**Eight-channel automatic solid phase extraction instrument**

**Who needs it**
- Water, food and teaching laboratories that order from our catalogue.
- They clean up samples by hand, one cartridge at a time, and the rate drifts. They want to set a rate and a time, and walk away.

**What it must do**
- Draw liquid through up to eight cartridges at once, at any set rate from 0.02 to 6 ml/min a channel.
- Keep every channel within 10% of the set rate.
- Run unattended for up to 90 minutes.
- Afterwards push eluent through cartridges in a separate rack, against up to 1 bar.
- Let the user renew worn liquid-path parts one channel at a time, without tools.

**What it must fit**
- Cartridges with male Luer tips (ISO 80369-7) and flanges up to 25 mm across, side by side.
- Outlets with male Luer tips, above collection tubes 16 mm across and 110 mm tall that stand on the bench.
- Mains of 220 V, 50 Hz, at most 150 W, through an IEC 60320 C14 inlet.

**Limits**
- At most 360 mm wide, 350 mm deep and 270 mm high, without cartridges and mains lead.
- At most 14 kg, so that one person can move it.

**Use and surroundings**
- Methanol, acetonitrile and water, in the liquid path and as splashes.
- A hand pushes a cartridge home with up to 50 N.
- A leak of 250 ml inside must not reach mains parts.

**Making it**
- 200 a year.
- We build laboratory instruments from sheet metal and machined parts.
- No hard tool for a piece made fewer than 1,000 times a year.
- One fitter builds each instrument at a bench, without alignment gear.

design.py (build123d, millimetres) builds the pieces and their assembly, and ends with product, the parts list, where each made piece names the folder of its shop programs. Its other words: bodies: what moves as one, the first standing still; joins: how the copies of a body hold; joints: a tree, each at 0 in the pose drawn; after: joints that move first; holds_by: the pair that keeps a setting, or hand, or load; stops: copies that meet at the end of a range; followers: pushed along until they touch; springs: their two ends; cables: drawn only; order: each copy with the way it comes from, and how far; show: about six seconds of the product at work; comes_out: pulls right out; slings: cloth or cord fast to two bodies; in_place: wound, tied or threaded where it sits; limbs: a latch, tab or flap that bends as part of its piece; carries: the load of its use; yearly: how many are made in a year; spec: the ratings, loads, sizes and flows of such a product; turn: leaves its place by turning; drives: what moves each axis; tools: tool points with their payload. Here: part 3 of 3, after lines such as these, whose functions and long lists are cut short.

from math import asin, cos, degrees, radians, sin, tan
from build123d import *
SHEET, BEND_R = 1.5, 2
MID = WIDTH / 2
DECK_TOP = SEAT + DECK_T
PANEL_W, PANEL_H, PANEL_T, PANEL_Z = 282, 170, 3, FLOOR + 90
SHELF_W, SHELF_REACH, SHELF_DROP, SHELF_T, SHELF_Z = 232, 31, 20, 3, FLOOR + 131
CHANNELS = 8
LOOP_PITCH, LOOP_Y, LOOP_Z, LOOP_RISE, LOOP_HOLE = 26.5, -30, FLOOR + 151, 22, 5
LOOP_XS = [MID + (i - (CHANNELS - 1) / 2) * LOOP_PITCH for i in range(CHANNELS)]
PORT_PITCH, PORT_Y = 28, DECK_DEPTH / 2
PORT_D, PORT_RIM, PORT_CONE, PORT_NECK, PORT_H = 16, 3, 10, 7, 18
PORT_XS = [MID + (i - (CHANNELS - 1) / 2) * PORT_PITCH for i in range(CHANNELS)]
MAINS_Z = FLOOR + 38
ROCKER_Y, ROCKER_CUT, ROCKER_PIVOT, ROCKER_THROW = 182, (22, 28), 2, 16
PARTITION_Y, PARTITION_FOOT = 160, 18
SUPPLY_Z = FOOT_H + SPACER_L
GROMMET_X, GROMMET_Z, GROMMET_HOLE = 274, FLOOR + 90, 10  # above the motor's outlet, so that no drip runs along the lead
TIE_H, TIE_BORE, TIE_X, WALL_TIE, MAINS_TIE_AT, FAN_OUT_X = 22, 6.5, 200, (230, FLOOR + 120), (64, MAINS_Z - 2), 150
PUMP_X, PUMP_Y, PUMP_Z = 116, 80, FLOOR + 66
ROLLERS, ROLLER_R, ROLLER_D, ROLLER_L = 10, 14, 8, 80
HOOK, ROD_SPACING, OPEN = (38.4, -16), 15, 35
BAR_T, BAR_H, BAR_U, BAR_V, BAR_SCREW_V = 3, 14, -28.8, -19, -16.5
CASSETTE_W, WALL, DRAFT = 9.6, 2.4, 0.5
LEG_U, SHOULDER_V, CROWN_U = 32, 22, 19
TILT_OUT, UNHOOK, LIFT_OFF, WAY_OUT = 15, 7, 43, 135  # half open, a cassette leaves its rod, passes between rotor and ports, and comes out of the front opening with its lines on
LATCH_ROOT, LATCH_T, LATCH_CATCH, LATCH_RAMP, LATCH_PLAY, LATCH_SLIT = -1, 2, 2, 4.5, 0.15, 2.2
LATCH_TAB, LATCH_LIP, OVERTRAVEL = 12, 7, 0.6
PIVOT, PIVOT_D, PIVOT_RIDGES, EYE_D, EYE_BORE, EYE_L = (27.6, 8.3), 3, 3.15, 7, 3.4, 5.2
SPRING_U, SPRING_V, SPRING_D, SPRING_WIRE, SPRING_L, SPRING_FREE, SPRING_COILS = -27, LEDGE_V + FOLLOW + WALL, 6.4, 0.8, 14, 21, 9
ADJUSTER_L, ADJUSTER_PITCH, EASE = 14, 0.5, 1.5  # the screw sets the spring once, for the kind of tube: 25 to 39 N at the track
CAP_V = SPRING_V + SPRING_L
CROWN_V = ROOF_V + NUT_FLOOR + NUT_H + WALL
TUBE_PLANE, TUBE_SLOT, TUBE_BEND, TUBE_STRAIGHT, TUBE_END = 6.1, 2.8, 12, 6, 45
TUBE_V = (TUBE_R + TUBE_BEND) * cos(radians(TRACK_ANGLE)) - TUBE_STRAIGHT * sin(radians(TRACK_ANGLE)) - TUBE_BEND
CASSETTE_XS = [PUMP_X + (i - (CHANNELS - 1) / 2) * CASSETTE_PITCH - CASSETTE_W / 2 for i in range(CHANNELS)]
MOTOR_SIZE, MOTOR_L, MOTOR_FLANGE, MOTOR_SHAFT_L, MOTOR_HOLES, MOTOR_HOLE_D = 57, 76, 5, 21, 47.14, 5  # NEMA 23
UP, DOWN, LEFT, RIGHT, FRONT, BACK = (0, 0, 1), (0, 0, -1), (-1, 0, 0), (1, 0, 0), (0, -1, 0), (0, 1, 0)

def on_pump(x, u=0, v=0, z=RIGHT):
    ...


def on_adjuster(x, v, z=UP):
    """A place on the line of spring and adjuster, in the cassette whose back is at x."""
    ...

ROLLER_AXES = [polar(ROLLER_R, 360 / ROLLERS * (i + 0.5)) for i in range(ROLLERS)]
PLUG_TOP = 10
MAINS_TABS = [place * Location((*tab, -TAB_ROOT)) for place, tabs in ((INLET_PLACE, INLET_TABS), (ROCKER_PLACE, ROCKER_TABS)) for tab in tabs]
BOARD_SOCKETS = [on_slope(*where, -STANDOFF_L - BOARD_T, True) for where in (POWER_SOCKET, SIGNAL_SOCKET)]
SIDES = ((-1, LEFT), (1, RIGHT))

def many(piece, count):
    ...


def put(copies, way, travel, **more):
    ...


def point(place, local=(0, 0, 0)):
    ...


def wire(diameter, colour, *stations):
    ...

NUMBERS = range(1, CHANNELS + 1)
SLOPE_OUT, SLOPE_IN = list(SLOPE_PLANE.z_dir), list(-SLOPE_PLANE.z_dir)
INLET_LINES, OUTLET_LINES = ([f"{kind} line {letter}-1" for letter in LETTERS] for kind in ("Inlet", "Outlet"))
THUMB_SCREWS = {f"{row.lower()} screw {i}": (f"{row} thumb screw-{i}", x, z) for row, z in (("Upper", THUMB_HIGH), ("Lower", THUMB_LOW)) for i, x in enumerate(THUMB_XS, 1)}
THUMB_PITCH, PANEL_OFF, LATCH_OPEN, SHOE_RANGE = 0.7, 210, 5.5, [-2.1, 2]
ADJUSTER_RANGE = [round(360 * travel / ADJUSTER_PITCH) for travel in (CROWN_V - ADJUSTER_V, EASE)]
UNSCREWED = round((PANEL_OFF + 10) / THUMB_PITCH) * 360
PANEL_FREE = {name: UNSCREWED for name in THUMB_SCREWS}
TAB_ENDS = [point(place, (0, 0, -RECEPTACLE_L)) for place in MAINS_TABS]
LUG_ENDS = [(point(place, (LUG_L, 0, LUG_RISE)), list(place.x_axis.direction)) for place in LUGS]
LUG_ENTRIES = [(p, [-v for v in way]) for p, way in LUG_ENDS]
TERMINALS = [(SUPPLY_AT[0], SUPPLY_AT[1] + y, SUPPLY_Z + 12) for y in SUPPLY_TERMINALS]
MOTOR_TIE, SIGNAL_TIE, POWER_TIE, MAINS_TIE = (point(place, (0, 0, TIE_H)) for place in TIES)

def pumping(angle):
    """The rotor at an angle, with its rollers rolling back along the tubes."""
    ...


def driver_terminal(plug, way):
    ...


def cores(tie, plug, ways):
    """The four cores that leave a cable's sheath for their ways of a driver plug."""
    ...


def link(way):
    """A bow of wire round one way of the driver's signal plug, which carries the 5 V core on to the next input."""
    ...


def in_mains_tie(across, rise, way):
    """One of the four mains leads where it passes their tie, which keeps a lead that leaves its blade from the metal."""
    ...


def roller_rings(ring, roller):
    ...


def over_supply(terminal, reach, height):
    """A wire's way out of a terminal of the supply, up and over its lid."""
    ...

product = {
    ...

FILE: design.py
    "joints": [
        {"name": "rotor", "type": "hinge", "on": "frame", "moves": "rotor", "at": point(on_pump(PUMP_X)), "axis": RIGHT},  # eight tubes take about 0.45 N m
        *[{"name": f"roller {i + 1}", "type": "hinge", "on": "rotor", "moves": f"roller {i + 1}", "at": point(on_pump(PUMP_X, p.X, p.Y)), "axis": RIGHT} for i, p in enumerate(ROLLER_AXES)],
        *[joint for n, x in zip(NUMBERS, CASSETTE_XS) for joint in (
            {"name": f"cassette {n}", "type": "hinge", "on": "frame", "moves": f"cassette {n}", "at": point(on_pump(x + CASSETTE_W / 2, *HOOK)), "axis": LEFT,
             "range": [0, OPEN], "after": {**PANEL_FREE, "front panel": PANEL_OFF, f"latch {n}": LATCH_OPEN}, "holds_by": [f"Cassette-{n}", "Latch bar-1"]},  # once open it unhooks, as in the order
            {"name": f"shoe {n}", "type": "hinge", "on": f"cassette {n}", "moves": f"shoe {n}", "at": point(on_pump(x + TUBE_PLANE, *PIVOT)), "axis": LEFT, "range": SHOE_RANGE},
            {"name": f"adjuster {n}", "type": "screw", "on": f"cassette {n}", "moves": f"adjuster {n}", "at": point(on_adjuster(x, CROWN_V - WALL)), "axis": UP,
             "pitch": ADJUSTER_PITCH, "range": ADJUSTER_RANGE, "holds_by": [f"Adjuster-{n}", f"Adjuster nut-{n}"]})],
        {"name": "mains rocker", "type": "hinge", "on": "frame", "moves": "rocker", "at": [ROCKER_PIVOT, ROCKER_Y, MAINS_Z], "axis": BACK, "range": [0, ROCKER_THROW],
         "holds_by": ["Switch rocker-1", "Switch body-1"]},
        {"name": "front panel", "type": "slide", "on": "frame", "moves": "front panel", "at": [MID, 0, PANEL_Z], "axis": FRONT, "range": [0, PANEL_OFF],
         "comes_out": True, "after": PANEL_FREE, "holds_by": ["Front panel-1", "Upper thumb screw-1"]},
        *[{"name": name, "type": "screw", "on": "frame", "moves": name, "at": [x, SHEET, z], "axis": FRONT, "pitch": THUMB_PITCH, "range": [0, UNSCREWED],
           "comes_out": True, "holds_by": [copy, "Front panel-1"]} for name, (copy, x, z) in THUMB_SCREWS.items()],
    ],
    "limbs": [{"name": f"latch {n}", "of": f"Cassette-{n}", "box": [[-LEG_U - LATCH_T - LATCH_TAB - 1, BAR_V - BAR_H, -1], [(LATCH_CATCH + LATCH_SLIT) / 2 - LEG_U, LATCH_ROOT - 2, CASSETTE_W + 1]],
               "at": point(on_pump(x + CASSETTE_W / 2, -LEG_U - LATCH_T / 2, LATCH_ROOT - 2)), "axis": LEFT, "range": [0, LATCH_OPEN]} for n, x in zip(NUMBERS, CASSETTE_XS)],
    "stops": [stop for n in NUMBERS for stop in (
        {"joint": f"cassette {n}", "at": OPEN, "between": [f"Cassette-{n}", "Tie rod-2"]},
        *[{"joint": f"shoe {n}", "at": end, "between": [f"Pressure shoe-{n}", f"Cassette-{n}"]} for end in SHOE_RANGE],
        *[{"joint": f"adjuster {n}", "at": end, "between": [f"{piece}-{n}", f"Cassette-{n}"]} for end, piece in zip(ADJUSTER_RANGE, ("Adjuster", "Spring cap"))])],
    "followers": [{"joint": f"shoe {n}", "between": [f"Pressure shoe-{n}", f"Pump tube-{n}"], "toward": -1} for n in NUMBERS],
    "springs": [{"copy": f"Shoe spring-{n}", "from": [f"shoe {n}", point(on_adjuster(x, SPRING_V))], "to": [f"adjuster {n}", point(on_adjuster(x, CAP_V))]} for n, x in zip(NUMBERS, CASSETTE_XS)],
    "drives": [{"joint": "rotor", "by": ["Motor stator-1", "Motor rotor-1"], "rated": 1.2, "peak": 1.8, "speed": 600, "brake": False}],
    "tools": [{"on": "Port-4", "at": [PORT_XS[3], PORT_Y, DECK_TOP + PORT_H], "payload_kg": 0.1}],
    # Mains, 220 V 0.7 A: fused inlet, both poles of the rocker, supply; 0.75 mm2 on 16 A blades. The rocker cuts the drive.
    # Earth: inlet to the base's stud, and from there to the supply and to the studs of rear cover and partition, which is welded to shell and hood.
    # 24 V, 6.5 A from the supply: driver (3 A, 1 mm2, 12 A plug) and control board (0.1 A, 0.34 mm2, socket J1, fuse 0.2 A).
    # 5 V, 0.1 A from the board's step-down converter: controller, display, lamps, buzzer, keys and the driver's inputs.
    # Motor: 3 A a phase from the driver, four cores of 0.5 mm2. It has no brake and no encoder.
    # Step, direction and enable: board socket J2 to the driver. The stop key and the timer end the pulses and drop enable.
    # At the driver's plug the 5 V core ends on PUL+, and two links carry it on to DIR+ and ENA+.
    "cables": [
        wire(2.4, "brown", (TAB_ENDS[0], RIGHT), ((92, 208, MAINS_Z + 10), FRONT), in_mains_tie(-1, 1, LEFT), (TAB_ENDS[3], LEFT)),
        wire(2.4, "blue", (TAB_ENDS[1], RIGHT), ((86, 216, MAINS_Z + 4), FRONT), in_mains_tie(1, 1, LEFT), (TAB_ENDS[4], LEFT)),
        wire(2.4, "brown", (TAB_ENDS[5], RIGHT), in_mains_tie(-1, -1, RIGHT), (TERMINALS[0], RIGHT)),
        wire(2.4, "blue", (TAB_ENDS[6], RIGHT), in_mains_tie(1, -1, RIGHT), (TERMINALS[1], RIGHT)),
        wire(2.4, "#9ab81e", (TAB_ENDS[2], RIGHT), LUG_ENTRIES[0]),
        wire(2.4, "#9ab81e", LUG_ENDS[1], ((72, 186, 20), RIGHT), (TERMINALS[2], RIGHT)),
        wire(2.4, "#9ab81e", LUG_ENDS[2], ((24, 212, 40), UP), ((22, 212, 125), UP), ((20, 188, 150), FRONT), ((18, 165, 125), DOWN), LUG_ENTRIES[4]),  # 220 long; its lug is nutted through the open rear once the case is on
        wire(2.4, "#9ab81e", LUG_ENDS[3], ((92, 256, 42), UP), ((112, 262, 84), UP), LUG_ENTRIES[5]),  # slack enough to swing the cover aside
        *[wire(2.4, colour, *over_supply(4 + i, 16, SUPPLY_Z + 46), ((148 + 6 * i, 202 + 4 * i, 83 + 3 * i), UP), (driver_terminal(1, 5 - i), LEFT)) for i, colour in enumerate(("black", "red"))],
        *[wire(1.6, colour, *over_supply(terminal, 11, SUPPLY_Z + 35), ((262, POWER_TIE[1] + 2 * side, SUPPLY_Z + 37), RIGHT), ((POWER_TIE[0], POWER_TIE[1] + side, 96), UP),
               ((POWER_TIE[0], POWER_TIE[1] + side, POWER_TIE[2] + 4), UP), (point(BOARD_SOCKETS[0], (-1.25 * side, 0, PLUG_TOP)), SLOPE_OUT))
          for colour, terminal, side in (("black", 3, -1), ("red", 6, 1))],
        wire(4, "grey", (point(BOARD_SOCKETS[1], (0, 0, PLUG_TOP)), SLOPE_IN), ((TIE_X + 20, *SIGNAL_TIE[1:]), LEFT), ((FAN_OUT_X, *SIGNAL_TIE[1:]), LEFT)),
        *cores(SIGNAL_TIE, 0, (0, 1, 3, 5)), link(1), link(3),
        wire(5, "black", ((GROMMET_X, PUMP_Y + MOTOR_SIZE / 2 + 3, PUMP_Z), BACK), ((GROMMET_X, PARTITION_Y - 4, GROMMET_Z), BACK), ((GROMMET_X, PARTITION_Y + 5, GROMMET_Z), BACK), ((252, 186, 106), (-1, 0, 0.2)),
             ((TIE_X + 10, *MOTOR_TIE[1:]), LEFT), ((FAN_OUT_X, *MOTOR_TIE[1:]), LEFT)),
        *cores(MOTOR_TIE, 1, range(4)),
    ],
    "order": [
        *[{"group": f"roller {i + 1}", "steps": [
            {"put": [f"Roller-{i + 1}"]}, *[put(list(rings), way, 8) for *rings, (_, way) in zip(roller_rings("inner", i + 1), roller_rings("outer", i + 1), SIDES)]]} for i in range(ROLLERS)],
        {"group": "rotor", "steps": [
            {"put": ["Rotor shaft-1"]}, put(many("Parallel key", 2), UP, 10), put("Rotor disc-1", LEFT, 25), *[put(f"@roller {i + 1}", RIGHT, 120) for i in range(ROLLERS)], put("Rotor disc-2", RIGHT, 35),
            put(["Bearing inner ring-1", "Bearing outer ring-1"], LEFT, 15), put(["Bearing inner ring-2", "Bearing outer ring-2"], RIGHT, 30), put(many("Circlip", 2), FRONT, 20)]},
        {"group": "head", "steps": [
            {"put": ["Left end plate-1"]}, put(many("Tie rod", 2), RIGHT, 15), put(many("Rod screw", 2), LEFT, 25), put("@rotor", RIGHT, 25), put("Right end plate-1", RIGHT, 35),
            put(many("Rod screw", 4)[2:], RIGHT, 25), put("Latch bar-1", FRONT, 10), put(many("Bar screw", 2), FRONT, 15)]},
        {"group": "pump", "steps": [
            {"put": ["Pump bracket-1"]}, put(many("Pump nut", 4), UP, 10), put("@head", UP, 30), put(many("Plate screw", 4), DOWN, 30), put(many("Coupling hub", 2) + ["Coupling spider-1"], RIGHT, 50),
            put("Motor housing-1", RIGHT, 50), put(["Motor stator-1", "Motor rotor-1"], RIGHT, 30), put(many("Motor screw", 4), RIGHT, 135), put(many("Set screw", 2), UP, 35),
            put("Coupling guard-1", UP, 30), put(many("Guard screw", 2), UP, 15)]},
        *[{"group": f"spring {n}", "steps": [{"put": [f"Shoe spring-{n}"]}, put(f"Spring cap-{n}", UP, 10)]} for n in NUMBERS],
        *[{"group": f"cassette {n}", "steps": [
            {"put": [f"Cassette-{n}"]}, put([f"Adjuster nut-{n}", f"Pressure shoe-{n}"], RIGHT, 12), put(f"Pivot pin-{n}", RIGHT, 12), put(f"@spring {n}", RIGHT, 12), put(f"Adjuster-{n}", UP, 20),
            put(f"Pump tube-{n}", RIGHT, 12), put(f"Inlet union-{n}", BACK, 10), put(f"Outlet union-{n}", FRONT, 10)]} for n in NUMBERS],
        {"group": "board", "steps": [
            {"put": ["Control board-1"]}, put(["Display-1"] + many("Key switch", 6) + many("Lamp", 2), SLOPE_OUT, 10), put(["Power socket-1", "Signal socket-1"], SLOPE_IN, 10)]},
        {"group": "deck", "steps": [
            {"put": ["Deck-1"]}, put(many("Deck insert", 4), DOWN, 10), put(many("Port seal", CHANNELS), UP, 10), put(many("Port", CHANNELS), UP, 40),
            put(many("Port washer", CHANNELS), DOWN, 30), put(many("Port nut", CHANNELS), DOWN, 30)]},
        {"group": "overlay", "steps": [{"put": ["Overlay-1"]}, put("Display lens-1", SLOPE_IN, 10)]},
        {"group": "partition", "steps": [{"put": ["Partition-1"]}, put(many("Driver nut", 2) + ["Earth stud-2"], FRONT, 20), put(many("Partition nut", 3), UP, 10)]},
        {"group": "case", "steps": [
            {"put": ["Case shell-1"]}, put(many("Panel nut", 4), BACK, 290), put(many("Case nut", 5), UP, 10), put("@partition", UP, 235), put("Hood-1", UP, 70),
            put(many("Cover nut", 6)[3:], FRONT, 8), put(many("Standoff", 5), SLOPE_OUT, 15),  # the case is powder-coated here
            put("@board", SLOPE_IN, 20), put(many("Board screw", 5), SLOPE_IN, 10), put("@overlay", SLOPE_OUT, 10),
            put("Grommet-1", FRONT, 10), put(["Stepper driver-1", *many("Cable tie", 4)], BACK, 120), put(many("Driver screw", 2), BACK, 120),
            put("Deck seal-1", FRONT, 10), {"put": ["@deck"], "path": [[0, -1, 0], [0, 0, 30]]}, put(many("Deck screw", 4), DOWN, 200)]},
        {"put": ["Base-1"]},
        put(many("Foot nut", 4), UP, 10), put(many("Supply spacer", 4) + ["Earth stud-1"], DOWN, 20), put(many("Cover nut", 3), FRONT, 10),
        put(many("Foot", 4), DOWN, 10), put(many("Foot screw", 4), DOWN, 15), put("Partition gasket-1", UP, 10),
        put("@pump", UP, 30), put(many("Pump screw", 4), DOWN, 15),
        *[put(copy, UP, 15) for copy in ("Ring lug-1", "Earth nut-1", "Ring lug-2", "Ring lug-3", "Ring lug-4", "Earth nut-2")],
        # The cassettes take the way that they take in service; the inlet lines go on their unions while all is open, and on their ports through the front opening.
        *[{"put": [f"@cassette {n}"], "turn": {"at": point(on_pump(x, *HOOK)), "axis": LEFT, "angle": TILT_OUT},
           "path": [[0, -UNHOOK * cos(radians(TILT_OUT)), UNHOOK * sin(radians(TILT_OUT))], [0, 0, LIFT_OFF], [0, -WAY_OUT, 0]]} for n, x in zip(NUMBERS, CASSETTE_XS)],
        {"put": INLET_LINES, "in_place": "threaded"},
        put("@case", UP, 210), put(many("Case screw", 5) + many("Partition screw", 3), DOWN, 15),
        {"put": ["Power supply-1"], "path": [[0, 0, 16], [0, 120, 0]]}, put(many("Supply screw", 4), DOWN, 20),
        put("Mains inlet-1", LEFT, 35), put(["Switch body-1", "Switch rocker-1"], LEFT, 35), put(many("Receptacle", len(MAINS_TABS)), RIGHT, 15),
        put("Ring lug-5", BACK, 120), put("Earth nut-3", BACK, 120), put(many("Terminal plug", 2), RIGHT, 15), put(["Power plug-1", "Signal plug-1"], SLOPE_IN, 12),
        {"put": ["Drip tray-1"], "path": [[0, 0, 10], [0, -170, 0]]},
        # The panel lies before the open case while its lines are pushed onto their unions; their slack is laid in as it goes on.
        {"group": "front", "steps": [
            {"put": ["Front panel-1"]}, put(many("Bracket nut", 3) + many("Panel pin", 2), BACK, 15), put("Outlet bracket-1", FRONT, 10), put(many("Bracket screw", 3), FRONT, 30),
            put(many("Outlet coupling", CHANNELS), FRONT, 15), {"put": OUTLET_LINES, "in_place": "threaded"}]},
        put("@front", FRONT, 150), put(many("Upper thumb screw", 2) + many("Lower thumb screw", 2), FRONT, 15),
        {"group": "cover", "steps": [{"put": ["Rear cover-1"]}, put("Earth stud-3", BACK, 20), put("Ring lug-6", FRONT, 20), put("Earth nut-4", FRONT, 20)]},
        put("@cover", BACK, 20), put(many("Cover screw", 6), BACK, 15),
    ],
    "show": [
        {"move": {"mains rocker": ROCKER_THROW}, "seconds": 0.3},
        {"light": True, "seconds": 0.2},
        {"move": pumping(360), "seconds": 1, "steady": True},
        {"move": PANEL_FREE, "seconds": 0.4},
        {"move": {"front panel": PANEL_OFF}, "seconds": 0.6},
        {"move": {"latch 4": LATCH_OPEN}, "seconds": 0.2},
        {"move": {"cassette 4": OPEN}, "seconds": 0.5},
        {"move": {"cassette 4": 0}, "seconds": 0.5},
        {"move": {"latch 4": 0}, "seconds": 0.2},
        {"move": pumping(900), "seconds": 2, "steady": True},
        {"move": {"front panel": 0}, "seconds": 0.6},
        {"move": {name: 0 for name in THUMB_SCREWS}, "seconds": 0.4},
    ],
    "carries": [{"on": ["Deck-1"], "newtons": 50}],  # a hand pushes a cartridge into its port
    "spec": {
        "grams": 12000, "volts": 220, "watts": 150,
        "loads": [{"joint": "rotor", "newton_metres": 1.2}, {"on": "Pressure shoe-1", "newtons": 31, "way": UP}],
        # Suction and delivery side of the first channel; between them the rollers shut the tube and carry 0.07 ml a turn.
        "flows": [{"of": "water", "bar": 1, "bore": 0.8, "in": [PORT_XS[0], PORT_Y, DECK_TOP + PORT_H - 2], "out": point(on_pump(CASSETTE_XS[0] + TUBE_PLANE, LEG_U, TUBE_V))},
                  {"of": "water", "bar": 1, "bore": 0.8, "in": point(on_pump(CASSETTE_XS[0] + TUBE_PLANE, -LEG_U, TUBE_V)), "out": [LOOP_XS[0], LOOP_Y, SHELF_Z - 10]}],
    },
}
